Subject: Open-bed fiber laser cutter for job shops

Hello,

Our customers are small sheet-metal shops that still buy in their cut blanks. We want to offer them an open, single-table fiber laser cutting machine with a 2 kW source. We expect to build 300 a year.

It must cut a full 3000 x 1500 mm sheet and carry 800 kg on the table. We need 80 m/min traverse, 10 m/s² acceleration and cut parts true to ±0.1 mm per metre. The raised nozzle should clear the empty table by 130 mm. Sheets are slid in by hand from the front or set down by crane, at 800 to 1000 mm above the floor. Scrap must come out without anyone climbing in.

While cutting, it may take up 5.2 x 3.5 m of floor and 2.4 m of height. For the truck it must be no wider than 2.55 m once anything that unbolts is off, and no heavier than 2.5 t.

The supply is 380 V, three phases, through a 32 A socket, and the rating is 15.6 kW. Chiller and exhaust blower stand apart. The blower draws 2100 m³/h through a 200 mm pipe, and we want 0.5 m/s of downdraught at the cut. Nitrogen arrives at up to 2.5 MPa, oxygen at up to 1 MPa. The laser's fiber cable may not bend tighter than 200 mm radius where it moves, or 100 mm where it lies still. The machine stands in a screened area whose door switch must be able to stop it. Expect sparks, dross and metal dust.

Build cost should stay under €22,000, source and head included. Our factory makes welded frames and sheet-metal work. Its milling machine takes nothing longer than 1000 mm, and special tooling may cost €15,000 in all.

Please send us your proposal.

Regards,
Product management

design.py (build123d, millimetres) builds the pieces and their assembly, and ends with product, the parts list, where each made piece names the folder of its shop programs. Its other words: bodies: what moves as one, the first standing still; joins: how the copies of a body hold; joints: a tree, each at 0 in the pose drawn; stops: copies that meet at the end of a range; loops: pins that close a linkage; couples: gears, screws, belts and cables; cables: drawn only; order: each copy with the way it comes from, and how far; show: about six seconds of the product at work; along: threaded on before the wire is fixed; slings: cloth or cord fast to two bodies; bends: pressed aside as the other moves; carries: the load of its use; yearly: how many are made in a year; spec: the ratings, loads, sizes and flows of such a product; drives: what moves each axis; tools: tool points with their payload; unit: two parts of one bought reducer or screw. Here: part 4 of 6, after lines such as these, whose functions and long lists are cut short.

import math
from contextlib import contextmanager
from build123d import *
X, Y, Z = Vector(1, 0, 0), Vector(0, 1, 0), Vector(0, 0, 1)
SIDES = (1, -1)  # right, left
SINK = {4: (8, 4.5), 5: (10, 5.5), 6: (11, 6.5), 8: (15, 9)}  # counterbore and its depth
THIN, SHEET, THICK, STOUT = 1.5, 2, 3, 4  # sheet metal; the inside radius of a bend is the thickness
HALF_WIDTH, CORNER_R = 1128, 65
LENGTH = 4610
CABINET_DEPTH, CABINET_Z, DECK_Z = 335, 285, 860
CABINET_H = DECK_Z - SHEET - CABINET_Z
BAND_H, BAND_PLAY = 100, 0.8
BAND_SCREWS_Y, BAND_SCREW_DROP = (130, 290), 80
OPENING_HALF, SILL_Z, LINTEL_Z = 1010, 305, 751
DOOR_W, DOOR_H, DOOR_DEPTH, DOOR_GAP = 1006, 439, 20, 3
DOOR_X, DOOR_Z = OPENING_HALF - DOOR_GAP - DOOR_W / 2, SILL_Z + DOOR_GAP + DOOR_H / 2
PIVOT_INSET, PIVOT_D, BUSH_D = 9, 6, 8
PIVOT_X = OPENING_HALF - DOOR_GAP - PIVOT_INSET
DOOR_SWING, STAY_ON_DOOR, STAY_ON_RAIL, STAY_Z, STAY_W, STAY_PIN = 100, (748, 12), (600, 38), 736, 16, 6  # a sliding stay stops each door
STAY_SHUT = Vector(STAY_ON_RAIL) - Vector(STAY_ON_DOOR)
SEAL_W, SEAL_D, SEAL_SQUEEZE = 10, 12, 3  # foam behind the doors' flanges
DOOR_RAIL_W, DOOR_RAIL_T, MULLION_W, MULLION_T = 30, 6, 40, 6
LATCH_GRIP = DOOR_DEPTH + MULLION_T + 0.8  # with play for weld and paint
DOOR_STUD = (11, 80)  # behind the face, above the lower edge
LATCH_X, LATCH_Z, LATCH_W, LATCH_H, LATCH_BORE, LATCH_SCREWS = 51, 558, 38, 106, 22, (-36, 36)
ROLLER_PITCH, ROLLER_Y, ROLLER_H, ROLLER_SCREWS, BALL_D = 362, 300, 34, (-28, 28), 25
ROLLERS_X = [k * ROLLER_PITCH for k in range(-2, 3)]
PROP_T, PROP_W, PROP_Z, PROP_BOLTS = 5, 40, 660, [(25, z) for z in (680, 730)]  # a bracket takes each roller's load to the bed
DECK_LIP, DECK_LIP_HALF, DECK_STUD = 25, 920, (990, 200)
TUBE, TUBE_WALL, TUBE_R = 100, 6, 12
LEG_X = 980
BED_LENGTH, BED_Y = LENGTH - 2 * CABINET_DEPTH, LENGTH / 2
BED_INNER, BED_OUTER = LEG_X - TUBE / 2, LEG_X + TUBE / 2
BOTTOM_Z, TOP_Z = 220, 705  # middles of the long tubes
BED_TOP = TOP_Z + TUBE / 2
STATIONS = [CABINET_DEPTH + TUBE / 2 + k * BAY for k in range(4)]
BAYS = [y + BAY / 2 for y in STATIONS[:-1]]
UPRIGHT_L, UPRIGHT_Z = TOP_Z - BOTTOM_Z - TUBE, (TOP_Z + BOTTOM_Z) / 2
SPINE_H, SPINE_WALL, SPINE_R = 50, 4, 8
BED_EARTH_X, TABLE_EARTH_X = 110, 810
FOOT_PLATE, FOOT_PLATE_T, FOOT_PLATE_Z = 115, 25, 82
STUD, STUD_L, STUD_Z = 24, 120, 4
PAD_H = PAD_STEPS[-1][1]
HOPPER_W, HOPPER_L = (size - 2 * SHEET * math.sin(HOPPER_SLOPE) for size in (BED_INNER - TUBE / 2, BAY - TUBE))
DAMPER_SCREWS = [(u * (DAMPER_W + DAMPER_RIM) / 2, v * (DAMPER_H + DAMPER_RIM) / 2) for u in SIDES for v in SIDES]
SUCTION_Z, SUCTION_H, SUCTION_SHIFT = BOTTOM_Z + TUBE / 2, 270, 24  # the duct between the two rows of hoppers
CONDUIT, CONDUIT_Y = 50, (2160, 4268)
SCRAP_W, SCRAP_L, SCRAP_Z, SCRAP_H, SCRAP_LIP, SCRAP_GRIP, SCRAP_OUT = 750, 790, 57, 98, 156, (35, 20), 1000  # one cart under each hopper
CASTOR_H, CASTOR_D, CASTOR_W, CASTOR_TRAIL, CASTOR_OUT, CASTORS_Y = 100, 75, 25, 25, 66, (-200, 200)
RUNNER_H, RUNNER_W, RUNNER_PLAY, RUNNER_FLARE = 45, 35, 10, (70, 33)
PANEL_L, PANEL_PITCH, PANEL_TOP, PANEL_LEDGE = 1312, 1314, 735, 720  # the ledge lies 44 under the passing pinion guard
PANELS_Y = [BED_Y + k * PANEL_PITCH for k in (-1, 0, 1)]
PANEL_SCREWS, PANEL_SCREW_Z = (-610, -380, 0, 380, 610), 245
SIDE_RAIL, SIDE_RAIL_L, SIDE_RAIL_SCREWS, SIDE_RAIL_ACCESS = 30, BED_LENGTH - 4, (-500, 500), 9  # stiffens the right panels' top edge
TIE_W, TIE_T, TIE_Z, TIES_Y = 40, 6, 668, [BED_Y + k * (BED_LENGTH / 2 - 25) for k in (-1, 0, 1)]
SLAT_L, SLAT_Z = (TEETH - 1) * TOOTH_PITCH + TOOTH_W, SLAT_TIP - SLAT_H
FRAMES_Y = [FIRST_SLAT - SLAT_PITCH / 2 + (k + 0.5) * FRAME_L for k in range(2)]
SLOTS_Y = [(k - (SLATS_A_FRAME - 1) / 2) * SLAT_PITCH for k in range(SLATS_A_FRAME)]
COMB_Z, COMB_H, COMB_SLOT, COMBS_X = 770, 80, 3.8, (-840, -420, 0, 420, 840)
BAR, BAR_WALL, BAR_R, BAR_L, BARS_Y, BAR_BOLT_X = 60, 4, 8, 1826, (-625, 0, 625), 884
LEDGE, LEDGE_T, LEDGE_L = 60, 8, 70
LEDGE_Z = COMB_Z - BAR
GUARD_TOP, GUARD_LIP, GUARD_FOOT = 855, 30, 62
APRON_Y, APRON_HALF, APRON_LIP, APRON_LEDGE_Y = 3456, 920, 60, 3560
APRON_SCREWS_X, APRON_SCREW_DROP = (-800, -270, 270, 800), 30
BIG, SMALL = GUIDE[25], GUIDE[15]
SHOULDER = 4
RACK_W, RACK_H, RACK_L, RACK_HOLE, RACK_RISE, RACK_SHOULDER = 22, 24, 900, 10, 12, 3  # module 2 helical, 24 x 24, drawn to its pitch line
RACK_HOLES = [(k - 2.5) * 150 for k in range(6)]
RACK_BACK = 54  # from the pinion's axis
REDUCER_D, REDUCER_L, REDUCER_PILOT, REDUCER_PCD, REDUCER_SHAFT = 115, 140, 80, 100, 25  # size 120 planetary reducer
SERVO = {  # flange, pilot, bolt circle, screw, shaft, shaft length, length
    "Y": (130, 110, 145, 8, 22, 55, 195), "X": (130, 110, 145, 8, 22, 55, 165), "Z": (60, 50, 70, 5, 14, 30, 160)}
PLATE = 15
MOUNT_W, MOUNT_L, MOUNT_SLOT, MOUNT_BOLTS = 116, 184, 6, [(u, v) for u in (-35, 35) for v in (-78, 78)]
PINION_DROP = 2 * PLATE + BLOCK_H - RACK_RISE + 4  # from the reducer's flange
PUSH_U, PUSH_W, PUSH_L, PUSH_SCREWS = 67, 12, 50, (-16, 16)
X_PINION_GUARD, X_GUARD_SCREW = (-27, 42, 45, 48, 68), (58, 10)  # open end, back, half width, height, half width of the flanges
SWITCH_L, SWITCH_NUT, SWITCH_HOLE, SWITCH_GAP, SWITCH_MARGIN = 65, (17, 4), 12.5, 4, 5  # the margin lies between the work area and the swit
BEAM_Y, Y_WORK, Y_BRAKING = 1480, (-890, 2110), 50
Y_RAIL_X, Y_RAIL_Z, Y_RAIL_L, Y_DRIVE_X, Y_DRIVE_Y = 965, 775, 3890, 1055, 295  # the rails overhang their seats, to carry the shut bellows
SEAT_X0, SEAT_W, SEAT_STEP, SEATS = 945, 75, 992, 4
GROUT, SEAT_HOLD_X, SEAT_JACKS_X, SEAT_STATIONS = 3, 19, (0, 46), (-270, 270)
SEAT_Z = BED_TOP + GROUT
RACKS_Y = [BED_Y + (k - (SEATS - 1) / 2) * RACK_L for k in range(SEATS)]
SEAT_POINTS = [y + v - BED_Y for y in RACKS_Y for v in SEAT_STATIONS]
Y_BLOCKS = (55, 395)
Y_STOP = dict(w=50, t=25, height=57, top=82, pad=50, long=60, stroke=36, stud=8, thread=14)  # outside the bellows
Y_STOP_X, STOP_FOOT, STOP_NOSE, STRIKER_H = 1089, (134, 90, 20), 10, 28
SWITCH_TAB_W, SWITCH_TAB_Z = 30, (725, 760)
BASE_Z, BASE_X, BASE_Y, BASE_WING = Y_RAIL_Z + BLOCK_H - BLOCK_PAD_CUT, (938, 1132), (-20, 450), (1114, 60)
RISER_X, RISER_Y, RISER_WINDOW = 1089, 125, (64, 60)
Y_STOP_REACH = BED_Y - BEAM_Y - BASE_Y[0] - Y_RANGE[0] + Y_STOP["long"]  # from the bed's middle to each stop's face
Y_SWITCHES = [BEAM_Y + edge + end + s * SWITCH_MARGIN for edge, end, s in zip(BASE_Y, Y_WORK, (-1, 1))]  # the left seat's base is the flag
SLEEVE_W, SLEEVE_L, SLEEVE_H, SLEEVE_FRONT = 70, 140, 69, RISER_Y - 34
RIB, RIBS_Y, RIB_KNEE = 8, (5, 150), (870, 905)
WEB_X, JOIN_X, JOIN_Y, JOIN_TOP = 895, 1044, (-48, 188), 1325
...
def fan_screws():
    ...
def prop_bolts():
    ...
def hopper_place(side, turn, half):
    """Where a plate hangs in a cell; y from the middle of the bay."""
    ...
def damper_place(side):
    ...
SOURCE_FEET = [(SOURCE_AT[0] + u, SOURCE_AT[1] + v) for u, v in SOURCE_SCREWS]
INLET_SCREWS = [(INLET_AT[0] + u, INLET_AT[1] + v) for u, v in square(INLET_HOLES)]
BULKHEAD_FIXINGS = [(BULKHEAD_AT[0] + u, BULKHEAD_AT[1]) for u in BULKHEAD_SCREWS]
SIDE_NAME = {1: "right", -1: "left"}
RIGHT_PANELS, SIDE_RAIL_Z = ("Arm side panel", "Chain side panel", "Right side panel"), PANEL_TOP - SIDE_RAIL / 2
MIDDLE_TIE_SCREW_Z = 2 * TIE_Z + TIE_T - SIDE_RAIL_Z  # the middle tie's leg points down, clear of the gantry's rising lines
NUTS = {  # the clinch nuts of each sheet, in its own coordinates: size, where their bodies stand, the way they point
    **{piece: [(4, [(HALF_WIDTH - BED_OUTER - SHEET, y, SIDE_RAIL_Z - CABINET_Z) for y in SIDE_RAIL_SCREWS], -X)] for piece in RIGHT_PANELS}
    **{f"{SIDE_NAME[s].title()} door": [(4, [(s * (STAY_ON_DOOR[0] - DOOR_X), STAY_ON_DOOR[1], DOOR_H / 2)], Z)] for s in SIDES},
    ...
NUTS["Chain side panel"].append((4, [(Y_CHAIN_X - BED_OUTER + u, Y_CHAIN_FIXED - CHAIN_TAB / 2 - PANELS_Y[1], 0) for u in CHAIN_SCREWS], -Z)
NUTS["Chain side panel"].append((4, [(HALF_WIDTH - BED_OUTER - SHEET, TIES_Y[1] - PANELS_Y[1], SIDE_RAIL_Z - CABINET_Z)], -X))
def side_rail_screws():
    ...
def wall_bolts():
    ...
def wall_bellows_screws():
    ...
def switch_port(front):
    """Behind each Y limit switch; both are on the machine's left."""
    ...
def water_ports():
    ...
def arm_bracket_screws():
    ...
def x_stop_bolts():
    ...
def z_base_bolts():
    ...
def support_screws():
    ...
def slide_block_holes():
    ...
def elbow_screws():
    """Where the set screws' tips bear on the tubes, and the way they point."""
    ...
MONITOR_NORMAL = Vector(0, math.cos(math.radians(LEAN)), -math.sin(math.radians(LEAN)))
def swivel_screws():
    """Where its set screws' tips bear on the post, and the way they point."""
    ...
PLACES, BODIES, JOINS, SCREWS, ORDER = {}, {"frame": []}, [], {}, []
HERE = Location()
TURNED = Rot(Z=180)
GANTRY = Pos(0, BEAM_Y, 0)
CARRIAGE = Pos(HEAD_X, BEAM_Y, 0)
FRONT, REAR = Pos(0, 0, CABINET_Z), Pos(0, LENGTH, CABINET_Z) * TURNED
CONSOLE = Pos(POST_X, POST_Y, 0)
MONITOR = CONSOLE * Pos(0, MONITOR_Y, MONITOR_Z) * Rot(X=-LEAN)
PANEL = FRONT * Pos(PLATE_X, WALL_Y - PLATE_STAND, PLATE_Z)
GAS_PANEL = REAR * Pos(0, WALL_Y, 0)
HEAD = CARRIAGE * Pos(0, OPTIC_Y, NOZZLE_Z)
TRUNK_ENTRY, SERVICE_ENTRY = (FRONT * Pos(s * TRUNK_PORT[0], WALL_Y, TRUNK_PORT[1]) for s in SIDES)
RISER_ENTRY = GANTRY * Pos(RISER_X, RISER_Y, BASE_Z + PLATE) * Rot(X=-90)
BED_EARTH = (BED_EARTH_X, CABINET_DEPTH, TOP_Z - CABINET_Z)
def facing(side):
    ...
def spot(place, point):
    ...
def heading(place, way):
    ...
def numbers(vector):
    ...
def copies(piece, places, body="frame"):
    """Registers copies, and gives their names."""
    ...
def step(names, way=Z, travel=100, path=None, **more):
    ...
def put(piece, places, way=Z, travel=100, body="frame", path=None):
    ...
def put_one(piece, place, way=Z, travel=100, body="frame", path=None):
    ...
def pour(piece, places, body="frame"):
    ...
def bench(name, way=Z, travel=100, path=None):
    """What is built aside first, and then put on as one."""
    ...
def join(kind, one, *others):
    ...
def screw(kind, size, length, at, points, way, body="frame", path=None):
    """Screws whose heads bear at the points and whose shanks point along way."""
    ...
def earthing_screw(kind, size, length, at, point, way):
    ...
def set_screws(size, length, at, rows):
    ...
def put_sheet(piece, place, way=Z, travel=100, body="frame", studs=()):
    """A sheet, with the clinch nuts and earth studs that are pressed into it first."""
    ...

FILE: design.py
def weld_duct(lower):
    """The suction duct lies on the lower cross tubes."""
    ducts = []
    for k, y in enumerate(BAYS):
        floor = put_one("Suction floor", Pos(0, y + SUCTION_SHIFT, SUCTION_Z), travel=500)
        ducts.append(put_one("Suction duct", Pos(0, y, SUCTION_Z), travel=500))
        join("weld", floor, ducts[k], lower[k], lower[k + 1])
    join("weld", ducts[1], ducts[0], ducts[2])
    for piece, k, end in (("Suction cap", 0, -1), ("Suction outlet", -1, 1)):
        join("weld", put_one(piece, Pos(0, STATIONS[k] + SUCTION_SHIFT + end * THIN / 2, SUCTION_Z), travel=500), ducts[k], lower[k])


def y_stop_place(side, end):
    return Pos(side * Y_STOP_X, BED_Y + end * Y_STOP_REACH, BED_TOP + STOP_FOOT[2]) * facing(end)

def weld_bed():
    """MIG fillet welds; the bed is painted afterwards."""
    def cross_tubes(z, ends):
        return [put_one("End cross tube" if ends and k in (0, 3) else "Cross tube", Pos(0, y, z) * facing(1 if k < 3 else -1), travel=150) for k, y in enumerate(STATIONS)]

    left = put_one("Left bottom tube", Pos(-LEG_X, BED_Y, BOTTOM_Z) * TURNED)
    lower = cross_tubes(BOTTOM_Z, False)
    bottom = {-1: left, 1: put_one("Right bottom tube", Pos(LEG_X, BED_Y, BOTTOM_Z), X)}
    top, uprights = {}, {}
    for s in SIDES:
        join("weld", bottom[s], *lower)
        legs = put("Leg", [Pos(s * LEG_X, y, FOOT_PLATE_Z + FOOT_PLATE_T) for y in STATIONS], -Z, 80)
        join("weld", bottom[s], *legs)
        for leg, plate in zip(legs, put("Foot plate", [Pos(s * LEG_X, y, FOOT_PLATE_Z) for y in STATIONS], -Z, 50)):
            join("weld", leg, plate)
        uprights[s] = put("End upright", [Pos(s * LEG_X, STATIONS[0], UPRIGHT_Z), Pos(s * LEG_X, STATIONS[-1], UPRIGHT_Z) * TURNED])
        uprights[s] += put("Upright", [Pos(s * LEG_X, y, UPRIGHT_Z) for y in sorted(STATIONS[1:-1] + BAYS)])
        top[s] = put_one("Top tube", Pos(s * LEG_X, BED_Y, TOP_Z) * facing(s))
        join("weld", bottom[s], *uprights[s])
        join("weld", top[s], *uprights[s])
    weld_duct(lower)
    join("weld", put_one("Conduit", Pos(-HOSE_PORT[0], CONDUIT_Y[0], CABINET_Z + HOSE_PORT[1]), path=[X * -30, Z * 500]), uprights[1][1], *uprights[1][-3:])
    upper = cross_tubes(TOP_Z, True)
    for s in SIDES:
        join("weld", top[s], *upper)
    for k, y in enumerate(BAYS):
        for end in SIDES:
            join("weld", put_one("Runner", Pos(0, y + end * (SCRAP_W / 2 + RUNNER_PLAY), BOTTOM_Z - TUBE / 2) * facing(end), -Z, 80), bottom[1], bottom[-1])
        spine = put_one("Spine", Pos(0, y, TOP_Z - (TUBE - SPINE_H) / 2), travel=150)
        join("weld", spine, upper[k], upper[k + 1])
        for s in SIDES:
            ends = put("Hopper end", [Pos(0, y, 0) * hopper_place(s, turn, HOPPER_L / 2) for turn in (180, 0)], travel=500)
            flanks = [put_one(piece, Pos(0, y, 0) * hopper_place(s, turn * s, HOPPER_W / 2), travel=500) for piece, turn in (("Hopper port plate", 90), ("Hopper side", -90))]
            for plate, tube in zip(ends + flanks, (upper[k], upper[k + 1], spine, top[s])):
                join("weld", plate, tube)
            for end in ends:
                join("weld", end, *flanks)
    for s in SIDES:
        rows = [y + v for y in FRAMES_Y for v in BARS_Y] + [APRON_LEDGE_Y]
        join("weld", top[s], *put("Ledge", [Pos(s * BED_INNER, y, LEDGE_Z - LEDGE_T) * Rot(Z=90 * s) for y in rows]))
        for end in (-1, 1):
            at = y_stop_place(s, end)
            foot = put_one("Stop foot", at * Pos(s * end * (Y_STOP["w"] - STOP_FOOT[0]) / 2, STOP_FOOT[1] / 2 - STOP_NOSE, -STOP_FOOT[2]))
            join("weld", foot, top[s], put_one("Y stop", at))
    ties = [Pos(BED_OUTER, y, TIE_Z + TIE_T) * Rot(X=180) if k == 1 else Pos(BED_OUTER, y, TIE_Z) for k, y in enumerate(TIES_Y)]
    join("weld", top[1], *put("Panel tie", ties, X))
    join("weld", top[-1], *put("Switch tab", [Pos(-BED_OUTER, y, SWITCH_TAB_Z[1]) * TURNED for y in Y_SWITCHES], -X))


DAMPERS = [Pos(0, y, 0) * damper_place(s * (-1) ** k) for k, y in enumerate(BAYS) for s in SIDES]  # in the order of their wiring


def fit_dampers():
    for k, at in enumerate(DAMPERS):
        step(copies("Damper", [at]) + copies("Damper flap", [at], f"damper {k + 1}"), heading(at, -Y), 300)
        screw("Button", 5, 12, at, [(x, y, SHEET) for x, y in DAMPER_SCREWS], -Z)


def fit_feet():
    feet = [(s * LEG_X, y) for s in SIDES for y in STATIONS]
    put("Stud", [Pos(x, y, STUD_Z + STUD_L) for x, y in feet], -Z, 50)
    put("Lock nut", [Pos(x, y, FOOT_PLATE_Z - 12) for x, y in feet], -Z, 85)
    put("Pad nut", [Pos(x, y, PAD_H) for x, y in feet], -Z, 55)
    put("Foot pad", [Pos(x, y, 0) for x, y in feet], -Z, 35)


def fit_rail(piece, guide, length, place, body, screws):
    """length is what lies on the seat."""
    name = put_one(piece, place, heading(place, Z), 60, body)
    screw("Cap", guide["screw"], screws, place, [(0, y, guide["h"] - guide["sink"][1]) for y in rail_holes(length)], -Z, body)
    return name


def fit_racks(places, body, screws):
    for place in places:
        put_one("Rack", place, body=body, travel=40)
        screw("Cap", 6, screws, place, [(RACK_HOLE, y, RACK_H - 7) for y in RACK_HOLES], -Z, body)


def fit_buffer(piece, stop, place, body):
    put_one(piece, place * along((0, 0, stop["height"]), -Y), body=body, path=[heading(place, -Y) * 25, Z * 60])


def fit_switch(place, tab, body):
    """Two nuts clamp it in a tab that lies so far under its face, and set its gap."""
    with bench(f"limit switch {len(PLACES.get('Limit switch', ())) + 1}", travel=SWITCH_L - tab + 5):
        put_one("Limit switch", place, body=body)
        put_one("Switch nut", place * Pos(0, 0, -tab), travel=60, body=body)
    put_one("Switch nut", place * Pos(0, 0, -tab - STOUT - SWITCH_NUT[1]), -Z, SWITCH_L - tab, body)


def x_stop_place(side):
    return GANTRY * Pos(side * X_STOP_X, X_STOP_Y, BEAM_TOP) * Rot(Z=-90 * side)


Y_SWITCH_PLACES = [Pos(-Y_STOP_X, y, BASE_Z - SWITCH_GAP) for y in Y_SWITCHES]
X_SWITCH_PLACES = [GANTRY * Pos(s * X_SWITCH_X, X_SWITCH_Y, CARRIAGE_Z - X_PINION_GUARD[3] - SWITCH_GAP) for s in SIDES]


def fit_y_guides():
    for k, s in enumerate(SIDES):
        at, seats = Pos(s * Y_RAIL_X, BED_Y, SEAT_Z) * facing(s), []
        for y in RACKS_Y:
            with bench(f"rail seat {len(PLACES.get('Rail seat', ())) + 1}"):
                place = Pos(0, y - BED_Y, 0) * at
                seats.append(put_one("Rail seat", place))
                screw("Set", 6, 16, place, [(x, v, 16 - GROUT) for x in SEAT_JACKS_X for v in SEAT_STATIONS], -Z, path=[Z * 40])
        screw("Cap", 6, 25, at, [(SEAT_HOLD_X, y, Y_RAIL_Z - SEAT_Z + SHOULDER - SINK[6][1]) for y in SEAT_POINTS], -Z)
        join("glue", *pour("Grout", [at * Pos(0, 0, -GROUT)]), *seats, f"Top tube-{k + 1}")
        fit_rail("Y rail", BIG, SEATS * RACK_L, Pos(s * Y_RAIL_X, BED_Y, Y_RAIL_Z), "frame", 25)
        fit_racks([Pos(s * (Y_DRIVE_X - RACK_BACK), y, Y_RAIL_Z + RACK_RISE) * facing(s) for y in RACKS_Y], "frame", 30)
        for end, y in zip((-1, 1), Y_BLOCKS):
            off_the_end = Y * (end * (Y_RAIL_L / 2 + 55) + BED_Y - BEAM_Y - y)
            put_one("Guide block", GANTRY * Pos(s * Y_RAIL_X, y, Y_RAIL_Z) * facing(-end), body="gantry", path=[off_the_end, Z * 100])
            fit_buffer("Buffer", Y_STOP, y_stop_place(s, end), "frame")
    for place in Y_SWITCH_PLACES:
        fit_switch(place, place.position.Z - SWITCH_TAB_Z[1], "frame")


TABLE_EARTHS = [(TABLE_EARTH_X, STATIONS[0], BED_TOP), *[(TABLE_EARTH_X, FRAMES_Y[k] + BARS_Y[bar], COMB_Z) for k, bar in ((0, 0), (0, -1), (1, 0))]]


def fit_table():
    """The frames stay bare, so that the slats earth the sheet, which is the gap sensor's other plate."""
    for k, y in enumerate(FRAMES_Y):
        with bench(f"slat frame {k + 1}", travel=200):
            first = put_one("Comb", Pos(COMBS_X[0], y, COMB_Z))
            bars = put("Table bar", [Pos(0, y + v, COMB_Z - BAR / 2) for v in BARS_Y], -Z)
            combs = [first] + put("Comb", [Pos(x, y, COMB_Z) for x in COMBS_X[1:]])
            for comb in combs:
                join("weld", comb, *bars)
        put("Sleeve", [Pos(s * BAR_BOLT_X, y + v, LEDGE_Z + BAR_WALL) for s in SIDES for v in BARS_Y])
        put("Guard", [Pos(s * BED_INNER, y, COMB_Z) * facing(s) for s in SIDES])
        screw("Cap", 8, 70, HERE, [(s * BAR_BOLT_X, y + v, COMB_Z + SHEET) for s in SIDES for v in BARS_Y], -Z)
        for point in TABLE_EARTHS[3:] if k else TABLE_EARTHS[:3]:
            earthing_screw("Cap", 6, 10, HERE, point, -Z)
        for slat in put("Slat", [Pos(0, y + v, SLAT_Z) for v in SLOTS_Y], travel=80):
            join("rests", slat, combs[0], combs[-1])
    put_sheet("Apron", Pos(0, APRON_Y, GUARD_TOP), travel=160)


def fit_end_seat(s):
    """Welded, then milled under its base and on its top, and drilled in a jig."""
    def mirrored(x, z, t):
        return GANTRY * (Pos(x, 0, z) if s > 0 else Pos(-x, 0, z + t) * Rot(Y=180))

    low = BASE_Z + PLATE
    with bench(f"{SIDE_NAME[s]} end seat"):
        base = put_one(f"{SIDE_NAME[s].title()} seat base", GANTRY * Pos(s * Y_RAIL_X, 0, BASE_Z), body="gantry")
        plate = put_one("Joining plate", GANTRY * Pos(s * (JOIN_X + RIB / 2), 0, low), body="gantry")
        ribs = put("Seat rib", [GANTRY * Pos(s * Y_RAIL_X, y + RIB / 2, low) * facing(s) for y in RIBS_Y], body="gantry")
        gusset = put_one("Seat gusset", GANTRY * Pos(s * Y_RAIL_X, RIBS_Y[1] + RIB, low), body="gantry", travel=220)
        top = put_one("Seat top", mirrored(Y_RAIL_X, SEAT_TOP_Z, SEAT_TOP_T), X * -s, 200, "gantry")
        web = put_one("Seat web", GANTRY * Pos(s * (WEB_X + RIB / 2), 0, RIB_KNEE[1]), X * -s, 50, "gantry")
        lugs = put("Bellows lug", [GANTRY * Pos(s * Y_BELLOWS_X, y, low) for y in (BASE_Y[0] + RIB / 2, BASE_Y[1] - RIB / 2)], X * -s, 200, "gantry")
        guard = put_one("Pinion guard", GANTRY * Pos(s * Y_DRIVE_X, Y_DRIVE_Y, BASE_Z) * facing(s), -Z, 20, "gantry")
        strikers = put("Striker", [GANTRY * Pos(s * Y_STOP_X, y, low) for y in (BASE_Y[0] + PLATE / 2, BASE_Y[1] - PLATE / 2)], X * s, 60, "gantry")
        join("weld", base, plate, guard, gusset, *ribs, *lugs, *strikers)
        if s > 0:
            join("weld", base, put_one("Riser sleeve", GANTRY * Pos(RISER_X, SLEEVE_FRONT + SLEEVE_L / 2, BASE_Z), -Z, 20, "gantry"))
        join("weld", gusset, ribs[1])
        join("weld", top, plate, *ribs)
        join("weld", web, *ribs)
    screw("Cap", 6, 20, GANTRY, [(x, y, low) for x, y in block_holes(BIG, [(s * Y_RAIL_X, y) for y in Y_BLOCKS])], -Z, "gantry")


TOP_RAIL, LOW_RAIL = Pos(0, TOP_RAIL_Y, BEAM_TOP) * Rot(Z=90), Pos(0, 0, LOW_RAIL_Z) * Rot(X=90) * Rot(Z=90)
X_RACK = Pos(0, X_DRIVE_Y - RACK_BACK, BEAM_TOP + RACK_RISE) * Rot(Z=90)


def fit_beam():
    with bench("beam", travel=320):
        beam = put_one("Beam", GANTRY * Pos(0, 0, BEAM_Z), body="gantry")
        join("glue", beam, *pour("Rail grout", [GANTRY * TOP_RAIL, GANTRY * LOW_RAIL * TURNED], "gantry"), *pour("Rack grout", [GANTRY * X_RACK], "gantry"),
             *pour("Foot grout", [GANTRY * Pos(0, 0, BEAM_Z - GROUT / 2) * Rot(Y=90 - 90 * s) for s in SIDES], "gantry"))
    join("press", beam, *put("Dowel", [GANTRY * Pos(s * BEAM_DOWEL[0], BEAM_DOWEL[1], BEAM_Z + BEAM_FOOT_T - DOWEL_L) for s in SIDES], travel=40, body="gantry"))
    for x, y in BEAM_BOLTS:
        put("Beam washer", [GANTRY * Pos(s * x, y, BEAM_Z + BEAM_FOOT_T) for s in SIDES], body="gantry", path=[Z * 10, Y * math.copysign(60, y)])
    screw("Cap", 10, 35, GANTRY, [(s * x, y, BEAM_Z + BEAM_FOOT_T + 2) for s in SIDES for x, y in BEAM_BOLTS], -Z, "gantry")
    for rail, blocks in ((TOP_RAIL, TOP_BLOCKS), (LOW_RAIL, LOW_BLOCKS)):
        fit_rail("X rail", BIG, X_RAIL_L, GANTRY * rail, "gantry", 30)
        for end, x in zip((-1, 1), blocks):
            off_the_end = X * (end * (X_RAIL_L / 2 + 55) - HEAD_X - x)
            put_one("Guide block", CARRIAGE * Pos(x, 0, 0) * rail * facing(end), body="carriage", path=[off_the_end, heading(rail, Z) * 100])
    fit_racks([GANTRY * X_RACK * Pos(0, -s * RACK_L / 2, 0) for s in SIDES], "gantry", 35)
    for s in SIDES:
        put_one("X stop", x_stop_place(s), body="gantry")
    screw("Cap", 8, 16, GANTRY, [(x, y, BEAM_TOP + X_STOP["t"]) for x, y in x_stop_bolts()], -Z, "gantry")
    for s in SIDES:
        fit_buffer("Beam buffer", X_STOP, x_stop_place(s), "gantry")
    with bench("chain tray", Y):
        tray = put_sheet("Chain tray", GANTRY * Pos(0, X_CHAIN_Y, TRAY_Z), body="gantry")
        join("weld", tray, *put("Tray bracket", [GANTRY * Pos(x, BEAM_W, TRAY_Z) for x in TRAY_BRACKETS], -Z, 50, "gantry"))
    screw("Cap", 6, 12, GANTRY, [(x + u, BEAM_W + STOUT, TRAY_Z - TRAY_BRACKET_DROP) for x in TRAY_BRACKETS for u in TRAY_BRACKET_SCREWS], -Y, "gantry")
    for s, place in zip(SIDES, X_SWITCH_PLACES):
        fit_switch(place, place.position.Z - TRAY_Z, "gantry")
        fit_units({"Oil manifold": (*MANIFOLD, [(0, 0)])}, BEAM_MANIFOLDS[s], "gantry", 10)


BEAM_MANIFOLDS = {s: GANTRY * Pos(s * MANIFOLD_AT[0], BEAM_W, MANIFOLD_AT[1]) * TURNED for s in SIDES}
CARRIAGE_MANIFOLD = CARRIAGE * Pos(0, CARRIAGE_MANIFOLD_Y, CARRIAGE_Z + PLATE) * Rot(X=-90)
OILER_PLACE = GANTRY * Pos(-JOIN_X - RIB, *OILER_AT) * Rot(Z=-90)
CATCH = CARRIAGE * Pos(CATCH_X, HOUSING_FRONT, CATCH_Z) * Rot(X=90)
DRIVE_PLACES = {  # under the reducer plate, x away from the rack; how the motor's plugs are turned
    "right": (GANTRY * Pos(Y_DRIVE_X, Y_DRIVE_Y, BASE_Z + PLATE), 180), "left": (GANTRY * Pos(-Y_DRIVE_X, Y_DRIVE_Y, BASE_Z + PLATE) * TURNED, 180),
    "x": (CARRIAGE * Pos(0, X_DRIVE_Y, CARRIAGE_Z + PLATE) * Rot(Z=90), -90)}
MOTORS = {name: place * Pos(0, 0, PLATE + REDUCER_L) * Rot(Z=turn) for name, (place, turn) in DRIVE_PLACES.items()}
MOTORS["z"] = CARRIAGE * Pos(0, SCREW_Y, Z_BASE_TOP + PLATE) * Rot(Z=90)


def fit_units(units, at, body="frame", length=8, path=None):
    for piece, (_, _, height, places) in units.items():
        put(piece, [at * Pos(x, 0, z) for x, z in places], heading(at, -Y), 20, body, path)
        screw("Button", 4, length, at, [(x, -2, z) for x, z in unit_screws(height, places)], Y, body, path)


def fit_servo(name, axis, body, rotor_body, screw_length):
    *_, circle, size, _, shaft, _ = SERVO[axis]
    names = step(copies(f"{axis} servo", [MOTORS[name]], body) + copies(f"{axis} rotor", [MOTORS[name]], rotor_body), travel=shaft + 10)
    screw("Cap", size, screw_length, MOTORS[name], [(x, y, 1.5 * size) for x, y in bolt_circle(circle)], -Z, body)
    return names[1]


def fit_rack_drive(name, axis, body):
    """Servo, reducer and pinion on a slotted plate; the push screw sets the mesh."""
    at, pinion, rotor = DRIVE_PLACES[name][0], f"{name} pinion", f"{name} rotor"
    flange = at * Pos(0, 0, PLATE)
    with bench(f"{name} drive"):
        put_one("Reducer plate", at, body=body)
        _, _, hub = step(copies("Reducer", [flange], body) + copies("Reducer output", [flange], pinion) + copies("Reducer input", [flange], rotor), travel=80)
        screw("Cap", 8, 20, at, [(x, y, SINK[8][1]) for x, y in bolt_circle(REDUCER_PCD)], Z, body)
        put_one("Pinion", flange, -Z, 60, pinion)
        put_one("Pinion washer", flange * Pos(0, 0, -PINION_DROP - 3), -Z, 10, pinion)
        screw("Cap", 8, 20, flange, [(0, 0, -PINION_DROP - 3)], Z, pinion)
    put("Washer", [at * Pos(u, v, PLATE) for u, v in MOUNT_BOLTS], travel=10, body=body)
    screw("Cap", 8, 30, at, [(u, v, PLATE + 1.6) for u, v in MOUNT_BOLTS], -Z, body)
    put_one("Push block", at * Pos(PUSH_U, 0, 0), heading(at, X), 20, body)
    screw("Cap", 6, 25, at, [(PUSH_U, v, PLATE) for v in PUSH_SCREWS], -Z, body)
    screw("Set", 6, 20, at, [(MOUNT_W / 2 + 20, 0, PLATE / 2)], -X, body)
    put_one("Push nut", at * along((PUSH_U + PUSH_W / 2, 0, PLATE / 2), X), heading(at, X), 20, body)
    join("clamp", hub, fit_servo(name, axis, body, rotor, 30))


def fit_x_guard():
    at = CARRIAGE * Pos(0, X_DRIVE_Y, CARRIAGE_Z)
    put_one("X pinion guard", at, Y, 250, "carriage")
    screw("Button", 4, 10, at, [(s * X_GUARD_SCREW[0], X_GUARD_SCREW[1], -SHEET) for s in SIDES], Z, "carriage")


def fit_carriage():
    put_one("Carriage plate", CARRIAGE * Pos(0, 0, CARRIAGE_Z), body="carriage")
    screw("Cap", 6, 22, CARRIAGE, [(x, y, CARRIAGE_Z + PLATE) for x, y in block_holes(BIG, [(x, TOP_RAIL_Y) for x in TOP_BLOCKS])], -Z, "carriage")
    fit_units({"Oil manifold": (*MANIFOLD, [(0, 0)])}, CARRIAGE_MANIFOLD, "carriage", 10)
    for s in SIDES:
        put_one(f"{SIDE_NAME[s].title()} cheek", CARRIAGE * Pos(s * CARRIAGE_HALF, 0, CHEEK_Z), X * s, 30, "carriage")
        screw("Cap", 6, 20, CARRIAGE, [(s * (CARRIAGE_HALF - SINK[6][1]), y, CARRIAGE_Z + PLATE / 2) for y in CHEEK_SCREWS_Y], X * -s, "carriage", [X * s * 40, Z * 200])
    put_one("Z base", CARRIAGE * Pos(0, Z_BACK, Z_BASE_Z), -Y, body="carriage")
    screw("Cap", 6, 30, CARRIAGE, [(x, Z_FACE + SINK[6][1], z) for x, z in block_holes(BIG, [(x, LOW_RAIL_Z) for x in LOW_BLOCKS])], Y, "carriage")
    screw("Cap", 6, 45, CARRIAGE, [(x, Z_FACE, z) for x, z in z_base_bolts()], Y, "carriage")


def fit_z_axis():
    def on_screw(z):
        return CARRIAGE * Pos(0, SCREW_Y, z)

    for s in SIDES:
        fit_rail("Z rail", SMALL, Z_RAIL_L, CARRIAGE * Pos(s * Z_RAIL_X, Z_FACE, Z_RAIL_Z) * Rot(X=90), "carriage", 20)
        put("Z block", [CARRIAGE * Pos(s * Z_RAIL_X, Z_FACE, z) * Rot(X=90) * facing(end) for end, z in zip((-1, 1), Z_BLOCKS)], Z, 330, "slide")
    with bench("ball screw", -Y):
        shaft, _ = step(copies("Ball screw", [on_screw(FIXED_Z)], "z screw") + copies("Ball nut", [on_screw(NUT_Z)], "slide"))
        put_one("Nut housing", on_screw(NUT_Z), -Z, 240, "slide")
        screw("Cap", 5, 20, on_screw(NUT_Z), [(x, y, NUT_FLANGE_T) for x, y in bolt_circle(NUT_PCD)], -Z, "slide")
        upper = put_one("Z bumper", on_screw(FIXED_Z - BUMPER_L), body="carriage")
        lower = put_one("Z bumper", on_screw(END_Z + END_L), -Z, 50, "carriage")
        fixed, _ = step(copies("Fixed support", [on_screw(FIXED_Z)], "carriage") + copies("Fixed bearings", [on_screw(FIXED_Z)], "z screw"))
        put_one("Bearing nut", on_screw(FIXED_Z + FIXED_L + 4), travel=50, body="z screw")
        end, ring = step(copies("End support", [on_screw(END_Z)], "carriage") + copies("End bearing", [on_screw(END_Z)], "z screw"), -Z, 30)
        join("press", shaft, ring)
        join("glue", fixed, upper)
        join("glue", end, lower)
    screw("Cap", 6, 40, CARRIAGE, [(x, Z_BACK - Z_FLOOR - SUPPORT_SEAT, z) for x, z in support_screws()], Y, "carriage")
    coupling = put_one("Coupling", on_screw(COUPLING_Z), travel=60, body="z screw")
    put_one("Motor plate", on_screw(Z_BASE_TOP), body="carriage")
    screw("Cap", 6, 30, CARRIAGE, [(x, Z_BACK - Z_BASE_T / 2, Z_BASE_TOP + PLATE) for x in MOTOR_PLATE_SCREWS], -Z, "carriage")
    join("clamp", coupling, shaft, fit_servo("z", "Z", "carriage", "z screw", 20))
    put("Z switch", [CARRIAGE * Pos(Z_SWITCH_X, Z_FACE, z) for z in Z_SWITCHES], -Y, 50, "carriage")
    screw("Cap", 4, 12, CARRIAGE, [(Z_SWITCH_X, Z_FACE - 4, z + v) for z in Z_SWITCHES for v in Z_SWITCH_EARS], Y, "carriage")
    put_one("Z slide", CARRIAGE * Pos(0, SLIDE_FACE, SLIDE_Z), -Y, body="slide")
    screw("Cap", 4, 12, CARRIAGE, [(x, SLIDE_FACE + SINK[4][1], z) for x, z in slide_block_holes()], Y, "slide")
    screw("Cap", 5, 16, CARRIAGE, [(x, SLIDE_FACE + SINK[5][1], NUT_Z + z) for x, z in NUT_BLOCK_SCREWS], Y, "slide")
    put_one("Flag", CARRIAGE * Pos(FLAG_X, SLIDE_FACE, FLAG_Z), -Y, 20, "slide")
    screw("Cap", 4, 12, CARRIAGE, [(x, SLIDE_FACE - THICK, z) for x, z in FLAG_SCREWS], Y, "slide")
    put_one("Mast", CARRIAGE * Pos(0, SLIDE_FACE, MAST_Z), -Y, 20, "slide")
    screw("Cap", 5, 12, CARRIAGE, [(x, SLIDE_FACE - STOUT, z) for x, z in MAST_SCREWS], Y, "slide")


def fit_head():
    with bench("cutting head", -Y, 150):
        head, _ = step(copies("Cutting head", [HEAD], "slide") + copies("Focus lens", [HEAD * Pos(0, 0, LENS_Z)], "lens"))
        put("Window drawer", [HEAD * Pos(0, 0, z) for z in DRAWERS_Z], -Y, 40, "slide")
        put_one("Ceramic ring", HEAD, -Z, 20, "slide")
        put_one("Lock ring", HEAD, -Z, 20, "slide")
        put_one("Nozzle", HEAD, -Z, 20, "slide")
        join("clamp", head, put_one("Fiber plug", HEAD * Pos(0, 0, HEAD_H), travel=50, body="slide"))  # the QBH socket's locking ring
    screw("Cap", 5, 20, CARRIAGE, [(x, SLIDE_FACE - 8, z) for x, z in HEAD_SCREWS], Y, "slide")


def fit_hatch(piece, hatch, at, body="frame", earthed=False):
    points = [(x, -hatch["t"], z) for x, z in hatch_screws(hatch, 0, 0)]
    put_one(piece, at, heading(at, -Y), 100, body)
    if earthed:
        earthing_screw("Button", 4, 8, at, points.pop(), Y)
    screw("Button", 4, 8, at, points, Y, body)


def fit_housing():
    at, shelf_z = CARRIAGE * Pos(0, 0, HOUSING_Z), X_CHAIN_Z + X_CHAIN_R + CHAIN_RISE
    put_one("X chain", GANTRY * Pos(X_CHAIN_BEND, X_CHAIN_Y, X_CHAIN_Z) * TURNED, body="gantry", path=[Z * 45, Y * 150])
    screw("Button", 4, 8, GANTRY, [(X_CHAIN_FIXED + CHAIN_TAB / 2, X_CHAIN_Y + v, TRAY_Z + SHEET + CHAIN_WALL) for v in CHAIN_SCREWS], -Z, "gantry")
    with bench("z housing", travel=750):
        back = put_sheet("Housing back", at * Pos(0, CARRIAGE_REAR, 0), body="carriage")
        walls = [put_sheet(f"{SIDE_NAME[s].title()} housing side", at, -Y, body="carriage") for s in SIDES]
        roof = put_one("Housing roof", at * Pos(0, 0, HOUSING_H - SHEET), body="carriage")
        shelf = put_one("Chain shelf", CARRIAGE * Pos(X_CHAIN_MOVING + CHAIN_TAB / 2, CARRIAGE_REAR + THICK, shelf_z), Y, body="carriage")
        join("weld", back, shelf, *walls)
        join("weld", roof, *walls)
        x0, x1, z0, z1 = BACK_WINDOW
        join("snap", back, put_one("Window liner", CARRIAGE * Pos((x0 + x1) / 2, CARRIAGE_REAR + THICK, (z0 + z1) / 2) * TURNED, Y, 20, "carriage"))
    for s in SIDES:
        screw("Button", 5, 12, CARRIAGE, [(s * HOUSING_HALF, Z_BACK - Z_BASE_T / 2, z) for z in HOUSING_SCREWS_Z], X * -s, "carriage")
    screw("Button", 6, 16, CARRIAGE, [(x, CARRIAGE_REAR + THICK, CARRIAGE_Z + PLATE / 2) for x in BACK_SCREWS_X], -Y, "carriage")
    screw("Button", 4, 6, CARRIAGE, [(X_CHAIN_MOVING + CHAIN_TAB / 2, X_CHAIN_Y + v, shelf_z - CHAIN_WALL) for v in CHAIN_SCREWS], Z, "carriage")
    fit_hatch("Housing hatch", BACK_HATCH, CARRIAGE * Pos(0, CARRIAGE_REAR + THICK, BACK_HATCH_Z) * TURNED, "carriage")
    put_one("Z chain", CARRIAGE * Plane((0, Z_CHAIN_Y, Z_CHAIN_Z), x_dir=Z, z_dir=-Y).location, body="carriage")
    screw("Button", 4, 8, CARRIAGE, [(u, CARRIAGE_REAR - CHAIN_WALL, Z_CHAIN_FIXED - CHAIN_TAB / 2) for u in CHAIN_SCREWS], Y, "carriage")
    screw("Button", 4, 6, CARRIAGE, [(u, SLIDE_FACE - STOUT - CHAIN_WALL, Z_CHAIN_MOVING - CHAIN_TAB / 2) for u in CHAIN_SCREWS], Y, "slide")
    join("glue", walls[0], *put("Magnet", [CARRIAGE * along((MAGNET_X, HOUSING_FRONT, z), -Y) for z in MAGNETS_Z], -Y, 20, "carriage"))
    with bench("hood", -Y):
        put_sheet("Hood", at, body="hood")
        hinges = [CARRIAGE * Pos(*HINGE_AT, z) for z in HINGES_Z]
        for hinge in hinges:
            step(copies("Hinge", [hinge], "carriage") + copies("Hinge leaf", [hinge], "hood"), -X, 30)
        screw("Button", 3, 6, CARRIAGE, [(-HOOD_HALF - 2, HINGE_LEAF[1], z) for z in hinge_screws()], X, "hood")
    screw("Button", 3, 6, CARRIAGE, [(-HOUSING_HALF - 2, HINGE_LEAF[0], z) for z in hinge_screws()], X, "carriage")
    step(copies("Catch", [CATCH], "carriage") + copies("Catch finger", [CATCH], "catch"), -Y, 60, turn={"at": numbers(CATCH.position), "axis": numbers(Y), "angle": 90})


def fit_cabinet(front):
    """Stitch-welded, ground flush and powder-coated, then bolted to the bed's end."""
    at, name = (FRONT, "Front") if front else (REAR, "Rear")
    out = heading(at, -Y)
    with bench(f"{name.lower()} cabinet", out):
        floor = put_sheet(f"{name} floor", at, studs=[((x, y, 0), Z, SHEET) for x, y in (FRONT_STUDS if front else [REAR_STUD])])
        wall = put_sheet(f"{name} wall", at * Pos(0, WALL_Y, 0), -out)
        corners = [put_sheet(f"{SIDE_NAME[s].title()} corner", at * Pos(s * HALF_WIDTH, 0, 0), out) for s in SIDES]
        face = put_one("Cabinet front", at, out) if front else put_sheet("Rear panel", at, out)
        join("weld", floor, wall, face, *corners, put_one("Skirt", at, -Z))
        for corner in corners:
            join("weld", corner, wall, face)
        if front:
            rails = put("Door rail", [Pos(0, SHEET, SILL_Z), Pos(0, SHEET, LINTEL_Z) * Rot(Y=180)], Y, 60)
            join("weld", face, *rails)
            jambs = [Pos(s * OPENING_HALF, SHEET + MULLION_W / 2, SILL_Z) * Rot(Z=-90 * s) for s in SIDES]
            for mullion in put("Mullion", [Pos(0, DOOR_DEPTH, SILL_Z), *jambs], Y, 50):
                join("weld", mullion, *rails)
        else:
            join("weld", put_one("Duct", at * Pos(0, -DUCT_OUT, DUCT_Z), out, 450), face, wall)
            partition = put_one("Partition", at * Pos(PARTITION_X, 0, 0), travel=CABINET_H)
            join("weld", partition, floor, wall, face)
            join("snap", partition, put_one("Floor bush", at * along((PARTITION_X, *PARTITION_PORT), X), path=[heading(at, X) * 20, Z * CABINET_H]))
        inside = [out * 40, Z * CABINET_H]
        join("snap", wall, *put("Switch bush", [at * along((x, WALL_Y, z), -Y) for x, z in (switch_port(front), *[DAMPER_PORT] * front)], path=inside))
        if front:
            join("snap", wall, put_one("Trunk entry", TRUNK_ENTRY, path=inside), put_one("Service entry", SERVICE_ENTRY, path=inside))
            join("snap", wall, *put("Nipple bush", [at * along((x, WALL_Y, z), -Y) for x, z in water_ports()], path=inside))
            join("snap", floor, put_one("Floor bush", at * Pos(*CONSOLE_PORT[:2], SHEET), travel=CABINET_H))
        else:
            join("snap", wall, put_one("Service entry", Pos(0, LENGTH - WALL_Y - CABINET_DEPTH, 0) * SERVICE_ENTRY, -Y, 30))
            join("snap", wall, put_one("Hose bush", at * along((HOSE_PORT[0], WALL_Y, HOSE_PORT[1]), -Y), path=inside))
    screw("Cap", 6, 10, at, [(x, WALL_Y, z) for x, z in wall_bolts()], Y)
    if front:
        earthing_screw("Cap", 6, 10, at, BED_EARTH, Y)


def control_place(front, side, k):
    return (FRONT if front else REAR) * along((side * HALF_WIDTH, CONTROL_Y, CONTROLS_Z[k]), X * side)


def fit_corner(front, side):
    """The outlet filter, whose mat lifts out, and two controls."""
    at = FRONT if front else REAR
    out = heading(at, X * side)
    outlet = at * Plane((side * (HALF_WIDTH - SHEET), *OUTLET_AT), x_dir=Y * side, z_dir=X * -side).location
    frame = put_one("Outlet filter", outlet, path=[out * -20, Z * 260])
    screw("Button", 4, 12, outlet, [(x, y, -SHEET) for x, y in square(FAN_HOLES)], Z)
    join("rests", put_one("Filter mat", outlet, path=[Z * 120, out * -20, Z * 140]), frame)
    for k, piece in enumerate(CONTROLS[front, side]):
        place, inward = control_place(front, side, k), [out * -60, Z * 300]
        step(copies(piece, [place]) + (copies("Switch handle", [place], "main switch") if piece == "Main switch" else []), out, 50)
        put_one("Button nut", place * Pos(0, 0, -SHEET) * Rot(X=180), path=[out * -120, Z * 300] if k else inward)
        if piece == "Main switch":
            put_one("Switch contacts", place, path=inward)

def fit_electrics():
    for piece, z in (("Filter mat", 0), ("Inlet filter", 0), ("Fan", FILTER_T), ("Fan guard", FILTER_T + FAN_H)):  # the mats draw out toward the doors
        names = put(piece, [FRONT * Pos(x, y, SHEET + z) for x, y in FANS], travel=580)
        for mat in names if piece == "Filter mat" else ():
            join("rests", mat, "Front floor-1")
    screw("Cap", 4, 60, FRONT, [(x, y, SHEET + FILTER_T + FAN_H + FAN_GUARD_T) for x, y in fan_screws()], -Z)
    with bench("mounting plate", path=[Y * -20, Z * 580]):
        plate = put_sheet("Mounting plate", PANEL)
        board = PANEL * Pos(BOARD_AT[0], -BOARD_STAND, BOARD_AT[1]) * Rot(X=90)
        join("press", plate, *put("Stand-off", [board * Pos(x, y, -BOARD_STAND - SHEET) for x, y in BOARD_HOLES], Y, 20))
        put_one("Interface board", board, -Y, 30)
        screw("Button", 3, 8, board, [(x, y, BOARD_T) for x, y in BOARD_HOLES], -Z)
        din = PANEL * Pos(DIN_X, 0, DIN_Z)
        rail = put_one("DIN rail", din, -Y, 20)
        screw("Button", 4, 8, din, [(u, -1, 0) for u in DIN_SCREWS], Y)
        for piece, (_, _, places) in MODULES.items():
            join("snap", rail, *put(piece, [din * Pos(x, 0, 0) for x in places], -Y, 20))
        fit_units(PLATE_UNITS, PANEL)
    screw("Button", 4, 8, PANEL, [(x, PLATE_STAND - SHEET, z) for x, z in PLATE_SCREWS], Y)
    put_one("Laser source", FRONT * Pos(*SOURCE_AT, SHEET), travel=580)
    screw("Button", 4, 8, FRONT, [(x, y, SHEET + 3) for x, y in SOURCE_FEET], -Z)
    put("Water nipple", [FRONT * along((x, SOURCE_AT[1] + SOURCE[1] / 2, z), Y) for x, z in water_ports()], path=[Y * 150, Z * -330])
    put("Roller prop", [Pos(x - PROP_T / 2, WALL_Y, PROP_Z) for x in ROLLERS_X], travel=220)
    screw("Cap", 6, 16, HERE, [(x, WALL_Y - PROP_T, z) for x, z in prop_bolts()], Y)
    fit_units(WALL_UNITS, GAS_PANEL, path=[Y * 150, Z * 520])
    screw("Button", 4, 8, REAR, [(x, WALL_Y, GUARD_TOP - APRON_SCREW_DROP - CABINET_Z) for x in APRON_SCREWS_X], Y)
    put_one("Mains inlet", REAR * Pos(INLET_AT[0], 0, INLET_AT[1]) * Rot(X=90), Y, 40)
    screw("Button", 4, 8, REAR, [(x, -3, z) for x, z in INLET_SCREWS], Y)
    put_one("Bulkhead", REAR * Pos(BULKHEAD_AT[0], 0, BULKHEAD_AT[1]), Y, 30)
    screw("Button", 4, 8, REAR, [(x, -3, z) for x, z in BULKHEAD_FIXINGS], Y)
    socket = REAR * Pos(INTERLOCK_AT[0], 0, INTERLOCK_AT[1]) * Rot(X=90)
    put_one("Interlock socket", socket, Y, 30)
    put_one("Socket nut", socket * Pos(0, 0, -SHEET - 3), path=[Y * -20, Z * 520])
    for x, z in REAR_HATCHES:
        fit_hatch("Rear hatch", REAR_HATCH, REAR * Pos(x, 0, z), earthed=True)
    for corner in CONTROLS:
        fit_corner(*corner)


def stay_place(side):
    return Pos(side * STAY_ON_DOOR[0], STAY_ON_DOOR[1], STAY_Z) * Rot(Z=math.degrees(math.atan2(STAY_SHUT.Y, side * STAY_SHUT.X)))


def fit_doors():
    for s in SIDES:
        side = SIDE_NAME[s]
        door, latch, at = f"{side} door", f"{side} latch", Pos(s * LATCH_X, 0, LATCH_Z) * Rot(Y=90 - 90 * s)
        seal = put_one("Door seal", Pos(0, DOOR_DEPTH - SEAL_SQUEEZE, (SILL_Z + LINTEL_Z) / 2) * Rot(Y=90 - 90 * s), -Y, 40)
        join("glue", seal, "Door rail-1", "Door rail-2")
        with bench(door, -Y):
            leaf = put_sheet(door.capitalize(), Pos(s * DOOR_X, 0, DOOR_Z), body=door, studs=[((s * DOOR_W / 2, DOOR_STUD[0], DOOR_STUD[1] - DOOR_H / 2), X * -s, THIN)])
            for end in SIDES:
                bush = along((s * PIVOT_X, PIVOT_INSET, DOOR_Z + end * (DOOR_H / 2 + DOOR_GAP)), Z * -end)
                join("press", leaf, put_one("Pivot bush", bush, Z * end, 10, door))
            step(copies("Latch", [at], door) + copies("Latch spindle", [at], latch), -Y, 40)
            screw("Button", 4, 8, at, [(0, THIN, v) for v in LATCH_SCREWS], -Y, door)
        for z, way in ((SILL_Z, Z), (LINTEL_Z, -Z)):
            put_one("Pivot screw", along((s * PIVOT_X, PIVOT_INSET, z), way), path=[way * 20, Y * 50, Z * 560])
        put_one("Latch tongue", at, body=latch, path=[Y * 20, Z * 320])
        screw("Cap", 4, 10, at, [(0, LATCH_GRIP + 3, 0)], -Y, latch, [Y * 20, Z * 320])
        stay = stay_place(s)
        step(copies("Stay", [stay], f"{side} stay") + copies("Stay pivot", [stay], door) + copies("Stay pin", [stay * Pos(STAY_SHUT.length, 0, 0)]), path=[Z * -30, Y * 60, Z * 180])


def fit_troughs():
    moving = Pos(Y_CHAIN_X, Y_CHAIN_MOVING - CHAIN_TAB / 2, Y_CHAIN_Z + Y_CHAIN_R + CHAIN_RISE)
    join("snap", "Right seat base-1", put_one("Riser entry", RISER_ENTRY, body="gantry", path=[Z * 25, X * 100]))
    put_one("Chain arm", moving, X, body="gantry")
    screw("Cap", 5, 20, GANTRY, [(x, y, BASE_Z + PLATE) for x, y in arm_bracket_screws()], -Z, "gantry")
    put_one("Y chain", Pos(Y_CHAIN_X, Y_CHAIN_BEND, Y_CHAIN_Z) * Rot(Z=90), path=[Y * 540, X * 120])
    screw("Button", 4, 6, moving, [(u, 0, -CHAIN_WALL) for u in CHAIN_SCREWS], Z, "gantry")
    for s, pieces in ((1, RIGHT_PANELS), (-1, ["Left side panel"] * 3)):
        for piece, y in zip(pieces, PANELS_Y):
            at = Pos(s * BED_OUTER, y, CABINET_Z) * facing(s)
            *points, last = [(SHEET, v, PANEL_SCREW_Z - CABINET_Z) for v in PANEL_SCREWS]
            (put_sheet if piece in NUTS else put_one)(piece, at, X * s, 120)
            screw("Button", 6, 10, at, points, -X)
            earthing_screw("Button", 6, 10, at, last, -X)
    screw("Button", 4, 8, HERE, [(Y_CHAIN_X + u, Y_CHAIN_FIXED - CHAIN_TAB / 2, CABINET_Z + SHEET + CHAIN_WALL) for u in CHAIN_SCREWS], -Z)
    screw("Button", 4, 8, HERE, [(HALF_WIDTH, TIES_Y[1], MIDDLE_TIE_SCREW_Z)], -X)
    rail = put_one("Side rail", Pos(HALF_WIDTH + SIDE_RAIL / 2, BED_Y, SIDE_RAIL_Z), X)
    for length, ys in ((6, side_rail_screws() + [TIES_Y[1]]), (12, TIES_Y[::2])):  # the short ones end flush in their nuts, where the lines pass
        screw("Button", 4, length, HERE, [(HALF_WIDTH + SHEET, y, SIDE_RAIL_Z) for y in ys], -X, path=[X * 50])
    join("glue", rail, put_one("Slot brush", Pos(HALF_WIDTH, BED_Y, PANEL_TOP), X, 140))


Y_BELLOWS = {  # side, end, length
    "Front bellows": (1, 1, FRONT_BELLOWS_L), "Rear bellows": (1, -1, REAR_BELLOWS_L),
    "Left front bellows": (-1, 1, FRONT_BELLOWS_L), "Left rear bellows": (-1, -1, REAR_BELLOWS_L)}


def fit_covers():
    for piece, (s, end, length) in Y_BELLOWS.items():
        at = GANTRY * Pos(s * Y_BELLOWS_X, BASE_Y[end < 0], Y_BELLOWS_Z) * facing(end)
        with bench(piece.lower()):
            join("glue", put_one(piece, at, body="gantry"), put_one("Bellows frame", at * Pos(0, -length, 0), Y * -end, 20))
        screw("Button", 4, 10, at, [(u, -FRAME_T, Y_BELLOWS_H + FRAME_TAB / 2) for u in Y_BELLOWS_SCREWS], Y, "gantry")
    for at in (FRONT, REAR):
        screw("Button", 4, 6, at, [(x, WALL_Y, z) for x, z in wall_bellows_screws()], Y)
    for s in SIDES:
        with bench(f"{SIDE_NAME[s]} beam bellows", path=[X * s * 8, Z * 25, Y * -450]):
            bellows = put_one(f"{SIDE_NAME[s].title()} beam bellows", CARRIAGE * Pos(s * CARRIAGE_HALF, 0, X_BELLOWS_Z[0]), body="carriage")
            join("glue", bellows, put_one("Beam bellows frame", GANTRY * Pos(s * (JOIN_X - FRAME_T / 2), 0, X_BELLOWS_Z[0]), X * s, 20, "gantry"))
        screw("Button", 4, 12, CARRIAGE, [(s * (CARRIAGE_HALF + FRAME_T), y, X_BELLOWS_Z[1] + FRAME_TAB / 2) for y in X_BELLOWS_SCREWS], X * -s, "carriage")
        put_one("End plate", GANTRY * Pos(s * (JOIN_X + RIB / 2), 0, BEAM_Z), X * s, 100, "gantry")
        screw("Cap", 6, 20, GANTRY, [(s * (JOIN_X + RIB), y, BEAM_Z + z) for y, z in BEAM_END_SCREWS], X * -s, "gantry")
        screw("Button", 4, 12, GANTRY, [(s * (JOIN_X + RIB), y, z) for y, z in X_BELLOWS_FIXED], X * -s, "gantry")
        if s < 0:
            fit_units({"Oiler": (*OILER, [(0, 0)])}, OILER_PLACE, "gantry")
        put("Spacer", [GANTRY * along((s * (JOIN_X + RIB), y, z), X * s) for y, z in COVER_SCREWS], X * s, 15, "gantry")
        put_one(f"{SIDE_NAME[s].title()} end cover", GANTRY * Pos(s * COVER_X, 0, DECK_Z), X * s, 100, "gantry")
        screw("Button", 6, 10, GANTRY, [(s * COVER_X, y, z) for y, z in COVER_SCREWS], X * -s, "gantry")


CARTS = [(s, y) for y in BAYS for s in SIDES]


def fit_carts():
    for k, (s, y) in enumerate(CARTS):
        cart, at = f"cart {k + 1}", Pos(s * (BED_OUTER + SHEET), y, SCRAP_Z) * facing(-s)
        with bench(cart, X * s, SCRAP_OUT):
            pan = put_one("Scrap pan", at, body=cart)
            for x, end in ((0, -1), (SCRAP_L, 1)):
                shelf = at * Pos(x, 0, CASTOR_H - SCRAP_Z) * facing(end)
                join("weld", pan, put_one("Castor shelf", shelf, heading(shelf, X), 50, cart))
                castors = [shelf * Pos(CASTOR_OUT, v, 0) * TURNED for v in CASTORS_Y]
                for castor in castors:
                    step(copies("Castor", [castor], cart) + copies("Castor wheel", [castor], cart), -Z, 30)
                put("Castor nut", [castor * Pos(0, 0, THICK) for castor in castors], travel=20, body=cart)


def fit_decks():
    for at, name in ((FRONT, "Front"), (REAR, "Rear")):
        top = at * Pos(0, 0, DECK_Z - CABINET_Z)
        for s in SIDES:  # the band's screws clamp on these
            shims = put("Band shim", [top * along((s * HALF_WIDTH, y, -BAND_SCREW_DROP), X * s) for y in BAND_SCREWS_Y], heading(at, X * s), 20)
            join("glue", f"{SIDE_NAME[s].title()} corner-{1 if at is FRONT else 2}", *shims)
        with bench(f"{name.lower()} deck", travel=120):
            deck = put_sheet(f"{name} deck", top, studs=[((*DECK_STUD, 0), -Z, SHEET)])
            join("weld", deck, put_one("Band", top, heading(at, -Y), 350))
            if at is FRONT:
                join("weld", deck, put_one("Roller bar", top * Pos(0, ROLLER_Y, -SHEET), -Z, 120))
            for x in ROLLERS_X if at is FRONT else ():
                step(copies("Ball roller", [top * Pos(x, ROLLER_Y, 0)]) + copies("Roller ball", [top * Pos(x, ROLLER_Y, ROLLER_H - BALL_D / 2)]))
                screw("Button", 4, 10, top, [(x + u, ROLLER_Y, 2) for u in ROLLER_SCREWS], -Z)
        for s in SIDES:
            screw("Button", 4, 8, top, [(s * (HALF_WIDTH + SHEET + BAND_PLAY), y, -BAND_SCREW_DROP) for y in BAND_SCREWS_Y], X * -s)


def fit_console():
    elbow, top = CONSOLE * Pos(0, 0, ARM_Z), CONSOLE * Pos(0, 0, SWIVEL_TOP)
    join("snap", "Right bottom tube-1", put_one("Arm bush", along((BED_OUTER, POST_Y, ARM_Z), X), X, 120))
    with bench("console arm", X):
        flange = put_one("Arm flange", Pos(BED_OUTER, POST_Y, ARM_Z))
        join("weld", flange, put_one("Arm", elbow * Pos(-ELBOW_SEAT, 0, 0), X))
    screw("Cap", 6, 16, HERE, [(BED_OUTER + ARM_FLANGE_T, POST_Y + y, ARM_Z + z) for y, z in ARM_BOLTS], -X)
    put_one("Elbow", elbow, X)
    put_one("Post", elbow * Pos(0, 0, ELBOW_SEAT))
    set_screws(8, 10, elbow, elbow_screws())
    step(copies("Swivel", [CONSOLE * Pos(0, 0, POST_TOP)]) + copies("Swivel head", [CONSOLE * Pos(0, 0, SWIVEL_CAP)], "console"))
    set_screws(6, 8, CONSOLE * Pos(0, 0, POST_TOP), swivel_screws())
    with bench("hanger"):
        hanger = put_one("Hanger", top, body="console")
        tray = put_one("Keyboard tray", CONSOLE * Pos(0, DESK_FRONT, DESK_Z), -Y, 200, "console")
        bracket = put_one("Swivel bracket", top, Y, body="console")
        join("weld", hanger, tray, bracket)
        join("snap", bracket, put_one("Swivel bush", top * Pos(0, 0, HANGER_T), travel=30, body="console"))
    screw("Cap", 6, 16, top, [(x, y, HANGER_T) for x, y in SWIVEL_SCREWS], -Z, "console")
    with bench("monitor", -MONITOR_NORMAL):
        housing = put_one("Monitor housing", MONITOR, body="console")
        join("snap", housing, put_one("Monitor bush", MONITOR * along((MONITOR_PORT[0], 0, MONITOR_PORT[1]), Y), MONITOR_NORMAL, 20, "console"))
        put_one("Stop button", MONITOR * along((MONITOR_W / 2, -MONITOR_D / 2, STOP_UP), X), X, 50, "console")
        put_one("Button nut", MONITOR * along((MONITOR_W / 2 - THIN, -MONITOR_D / 2, STOP_UP), -X), -X, 45, "console")
    put_one("Display", MONITOR, -MONITOR_NORMAL, 60, "console")
    screw("Button", 4, 16, MONITOR, [(x, HANGER_T, VESA_UP + z) for x, z in VESA], -Y, "console")
    for piece, x in (("Keyboard", KEYBOARD_X), ("Mouse", MOUSE_X)):
        join("rests", put_one(piece, CONSOLE * Pos(x, DESK_FRONT + DESK_D / 2 - 5, DESK_Z), travel=30, body="console"), tray)


weld_bed()
fit_feet()
fit_dampers()
fit_y_guides()
fit_table()
fit_end_seat(1)
fit_end_seat(-1)
fit_beam()
fit_carriage()
fit_z_axis()
fit_rack_drive("right", "Y", "gantry")
fit_rack_drive("left", "Y", "gantry")
fit_rack_drive("x", "X", "carriage")
fit_x_guard()
fit_head()
fit_housing()
fit_cabinet(True)
fit_cabinet(False)
fit_electrics()
fit_doors()
fit_troughs()
fit_covers()
fit_carts()
fit_decks()
fit_console()


# ================================================================ cables and hoses
# Supply: 380 V, 3 phases + N + PE, 32 A, on 5 x 6 mm2 from the rear inlet to the lockable main switch on the front cabinet's left side, and on to the main
#   breaker; its breakers feed three rails, 28 A a phase at most.
#   Drive rail, C16: two contactors in series, mains filter, four 230 V servo drives, with Y right, Y left and X + Z on a phase each. Y 8.3 A (25 A peak)
#     and X 5.6 A (17 A peak) on 4 x 1.5 mm2, Z 2.8 A (8.4 A peak) on 4 x 0.75 mm2; each encoder returns to its own drive on a screened cable.
#   Laser rail, C16: the source, 12 A. Control rail, C6: both fans, the computer and the 24 V 10 A supply, 4 A.
#   24 V, 8 A: interface board, safety relay, height controller, focus driver (2 A), proportional valve (0.2 A), dampers (two at a time, 0.4 A each) and
#     display. The board takes the six limit switches through optocouplers and switches the Z brake (0.3 A, two more cores in the Z motor's cable), both gas
#     valves (0.3 A each) and the oiler; the computer's card sets the proportional valve, the drives, the height controller, the focus driver, the source
#     and, on a bus, the dampers. The nozzle is insulated from the head: it is one plate of the gap sensor, and the earthed sheet the other. Its cable goes
#     to the height controller, which commands the Z drive.
#   Stop, category 1: both channels of the four red buttons, in series with the rear socket's loop (the chiller's flow switch, the screened area's door and the start station's red button),
#     hold the safety relay. Its instant contacts drop the source's interlock, the board's outputs (the gas shuts, the brake falls in) and each drive's
#     quick-stop input, which brakes the gantry in 0.07 s; 0.3 s later the delayed ones drop each drive's safe torque off and both contactors. The
#     start station, which isn't drawn, stands outside the screens, has terminals for the door's switch and the flow switch, and plugs into the rear socket:
#     its blue button resets the relay, through the contactors' mirror contacts, and
#     its green one's two cores go on to the interface board. The key switch enables the source, which lights the emission lamps.
#   PE: 6 mm2 from the inlet to the rear cabinet's stud and the earth bar, and from the bar to the front cabinet's stud, the bed and on to both slat frames;
#     2.5 mm2 to the head's slide and in a strap to each door and deck; a core in each motor's cable; a serrated washer on each side panel and rear hatch.
# Gas: oxygen through the filter regulator, the 1 MPa proportional valve and its solenoid valve; nitrogen, at up to 2.5 MPa, through its solenoid valve
#   alone. Their check valves meet in the manifold, which has a relief valve, and one hose goes to the head. All hoses are braided PTFE for 4 MPa, cleaned
#   for oxygen, on compression fittings. The gas bay is vented low and high, holds no oil, and is walled off from the mains inlet.
# Water: 15 l a minute through the source, whose nipples end outside the cabinet, and 1.8 through the head and then the QBH plug; each loses under 1 bar.
# Oil: the oiler on the beam feeds three metering manifolds, for the eight Y and X blocks and the three racks. The Z blocks and the ball nut take grease
#   at their nipples, behind the hood.
# Fume: the damper of the hopper under the nozzle is open, and the others shut: 0.58 m3 a second through 1.0 m2 of table is 0.56 m a second.
# The fiber's cable allows a radius of 200 where it flexes and 100 where it lies still: it has 206 or more in the chains, and 105 or more elsewhere.
CABLES = []
POWER, SIGNAL, GREY, EARTH, WATER, GAS, FIBER, OIL = ("orange plastic", "green plastic", "grey plastic", "yellow plastic", "blue plastic", "white plastic", "#e0b000 plastic", "clear")


def via(body, at, point, way):
    return [body, numbers(spot(at, point)), numbers(heading(at, way))]
